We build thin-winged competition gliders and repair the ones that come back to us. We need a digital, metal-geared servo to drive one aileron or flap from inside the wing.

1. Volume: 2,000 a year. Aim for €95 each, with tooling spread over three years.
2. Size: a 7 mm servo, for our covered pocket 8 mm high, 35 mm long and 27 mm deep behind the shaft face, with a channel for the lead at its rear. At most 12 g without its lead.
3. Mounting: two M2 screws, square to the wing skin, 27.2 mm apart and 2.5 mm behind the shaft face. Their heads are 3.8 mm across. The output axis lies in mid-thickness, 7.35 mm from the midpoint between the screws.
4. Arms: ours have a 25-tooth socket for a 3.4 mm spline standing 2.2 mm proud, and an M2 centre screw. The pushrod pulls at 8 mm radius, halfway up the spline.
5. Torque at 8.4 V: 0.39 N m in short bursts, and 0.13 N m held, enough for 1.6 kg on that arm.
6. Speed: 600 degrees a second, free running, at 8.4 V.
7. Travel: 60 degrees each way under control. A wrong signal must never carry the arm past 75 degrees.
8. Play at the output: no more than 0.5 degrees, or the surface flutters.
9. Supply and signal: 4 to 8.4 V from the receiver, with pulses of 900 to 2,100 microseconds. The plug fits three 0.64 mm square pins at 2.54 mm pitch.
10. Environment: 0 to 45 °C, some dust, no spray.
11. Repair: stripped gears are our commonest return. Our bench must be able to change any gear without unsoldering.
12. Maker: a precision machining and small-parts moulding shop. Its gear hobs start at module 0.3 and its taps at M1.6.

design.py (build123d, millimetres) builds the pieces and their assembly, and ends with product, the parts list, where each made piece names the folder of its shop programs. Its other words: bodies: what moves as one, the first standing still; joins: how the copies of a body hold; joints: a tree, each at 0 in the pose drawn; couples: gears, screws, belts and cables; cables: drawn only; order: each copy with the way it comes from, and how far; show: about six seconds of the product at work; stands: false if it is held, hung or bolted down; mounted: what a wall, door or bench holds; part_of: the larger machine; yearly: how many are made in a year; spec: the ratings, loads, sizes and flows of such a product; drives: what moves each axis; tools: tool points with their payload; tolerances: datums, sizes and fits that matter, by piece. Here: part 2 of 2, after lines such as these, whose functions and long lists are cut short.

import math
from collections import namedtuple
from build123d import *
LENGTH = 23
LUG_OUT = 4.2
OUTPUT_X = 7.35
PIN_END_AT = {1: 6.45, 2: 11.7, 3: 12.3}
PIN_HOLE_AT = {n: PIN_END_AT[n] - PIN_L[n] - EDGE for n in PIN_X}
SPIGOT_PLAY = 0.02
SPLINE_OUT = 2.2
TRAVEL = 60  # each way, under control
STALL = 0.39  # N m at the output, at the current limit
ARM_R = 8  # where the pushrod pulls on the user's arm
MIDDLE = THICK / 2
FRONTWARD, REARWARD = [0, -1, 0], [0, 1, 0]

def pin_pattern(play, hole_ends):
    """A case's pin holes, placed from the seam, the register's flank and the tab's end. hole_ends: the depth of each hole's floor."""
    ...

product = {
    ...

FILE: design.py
    "order": [
        {"put": ["Middle case-1"]},
        {"put": ["First pin-1", "Second pin-1", "Third pin-1"], "from": FRONTWARD, "travel": 12},
        {"group": "carrier", "steps": [{"put": ["Magnet carrier-1"]}, {"put": ["Magnet-1"], "from": REARWARD, "travel": 3}]},
        {"put": ["@carrier"], "from": FRONTWARD, "travel": 16},
        {"put": ["Rear bearing inner ring-1", "Rear bearing outer ring-1"], "from": FRONTWARD, "travel": 14},
        {"group": "motor", "steps": [{"put": ["Motor can-1", "Motor cap-1", "Motor shaft-1"]},
                                     {"put": ["Motor pinion-1"], "from": FRONTWARD, "travel": 6}]},
        {"put": ["@motor"], "from": REARWARD, "travel": 18},
        {"put": ["Sensor board-1"], "from": REARWARD, "travel": 8},
        # the lead is threaded through grommet and bottom case, and soldered; the case slides up it, loose in the open slot, and the grommet follows
        {"put": ["Control board-1"], "from": REARWARD, "travel": 10},
        {"group": "bottom", "steps": [{"put": ["Bottom case-1"]},
                                      {"put": ["Foam pad-1"], "from": FRONTWARD, "travel": 10},
                                      {"put": ["Film-1"], "from": FRONTWARD, "travel": 10}]},
        {"put": ["@bottom"], "from": REARWARD, "travel": 12},
        {"put": ["Grommet-1"], "from": REARWARD, "travel": 5},
        # from here on the work stands on its rear face, and is not turned over again
        {"put": ["Small shim-1", "Shim-1", "Shim-2"], "from": FRONTWARD, "travel": 12},
        {"put": ["Gear E-1"], "from": FRONTWARD, "travel": 11},
        {"put": ["Shim-3"], "from": FRONTWARD, "travel": 8},
        {"put": ["Output shaft-1"], "from": FRONTWARD, "travel": 15},
        *[{"put": [f"Gear {s}-1"], "from": FRONTWARD, "travel": 12} for s in "DCB"],
        {"put": ["Shim-4"], "from": FRONTWARD, "travel": 5},
        {"put": ["Gear A-1"], "from": FRONTWARD, "travel": 6},
        {"put": ["Small shim-2"], "from": FRONTWARD, "travel": 4},
        {"group": "top", "steps": [{"put": ["Top case-1"]}, {"put": ["Front bush-1", "Tip bush-1"], "from": REARWARD, "travel": 7}]},
        {"put": ["@top"], "from": FRONTWARD, "travel": 10},
        {"put": [f"Case screw-{k}" for k in (1, 2, 3, 4)], "from": FRONTWARD, "travel": 17},
        {"put": ["Plug housing-1", "Plug contact-1", "Plug contact-2", "Plug contact-3"], "from": [0, 0, 1], "travel": 10},  # comes crimped on the lead, which is soldered on before the bottom case
    ],
    "show": [{"move": {"output": TRAVEL}, "seconds": 1.2}, {"move": {"output": -TRAVEL}, "seconds": 2}, {"move": {"output": 20}, "seconds": 1.2},
             {"move": {"output": -20}, "seconds": 0.8}, {"move": {"output": 0}, "seconds": 0.8}],
    "tolerances": {"Top case": pin_pattern(0, PIN_HOLE_AT), "Middle case": pin_pattern(SPIGOT_PLAY, PIN_END_AT)},
    "stands": False,
    "mounted": ["Top case-1"],
    "part_of": "model glider wing",
    "spec": {"grams": 10.5,
             "volts": 8.4, "watts": 9.3, "size": [LENGTH + 2 * LUG_OUT, None, None], "mates": [["Output shaft-1", "M2"]],
             "loads": [{"joint": "output", "newton_metres": STALL},
                       {"on": "Output shaft-1", "newtons": round(1000 * STALL / ARM_R), "way": [0, 0, -1], "at": [OUTPUT_X, -SPLINE_OUT / 2, MIDDLE]}]},
}
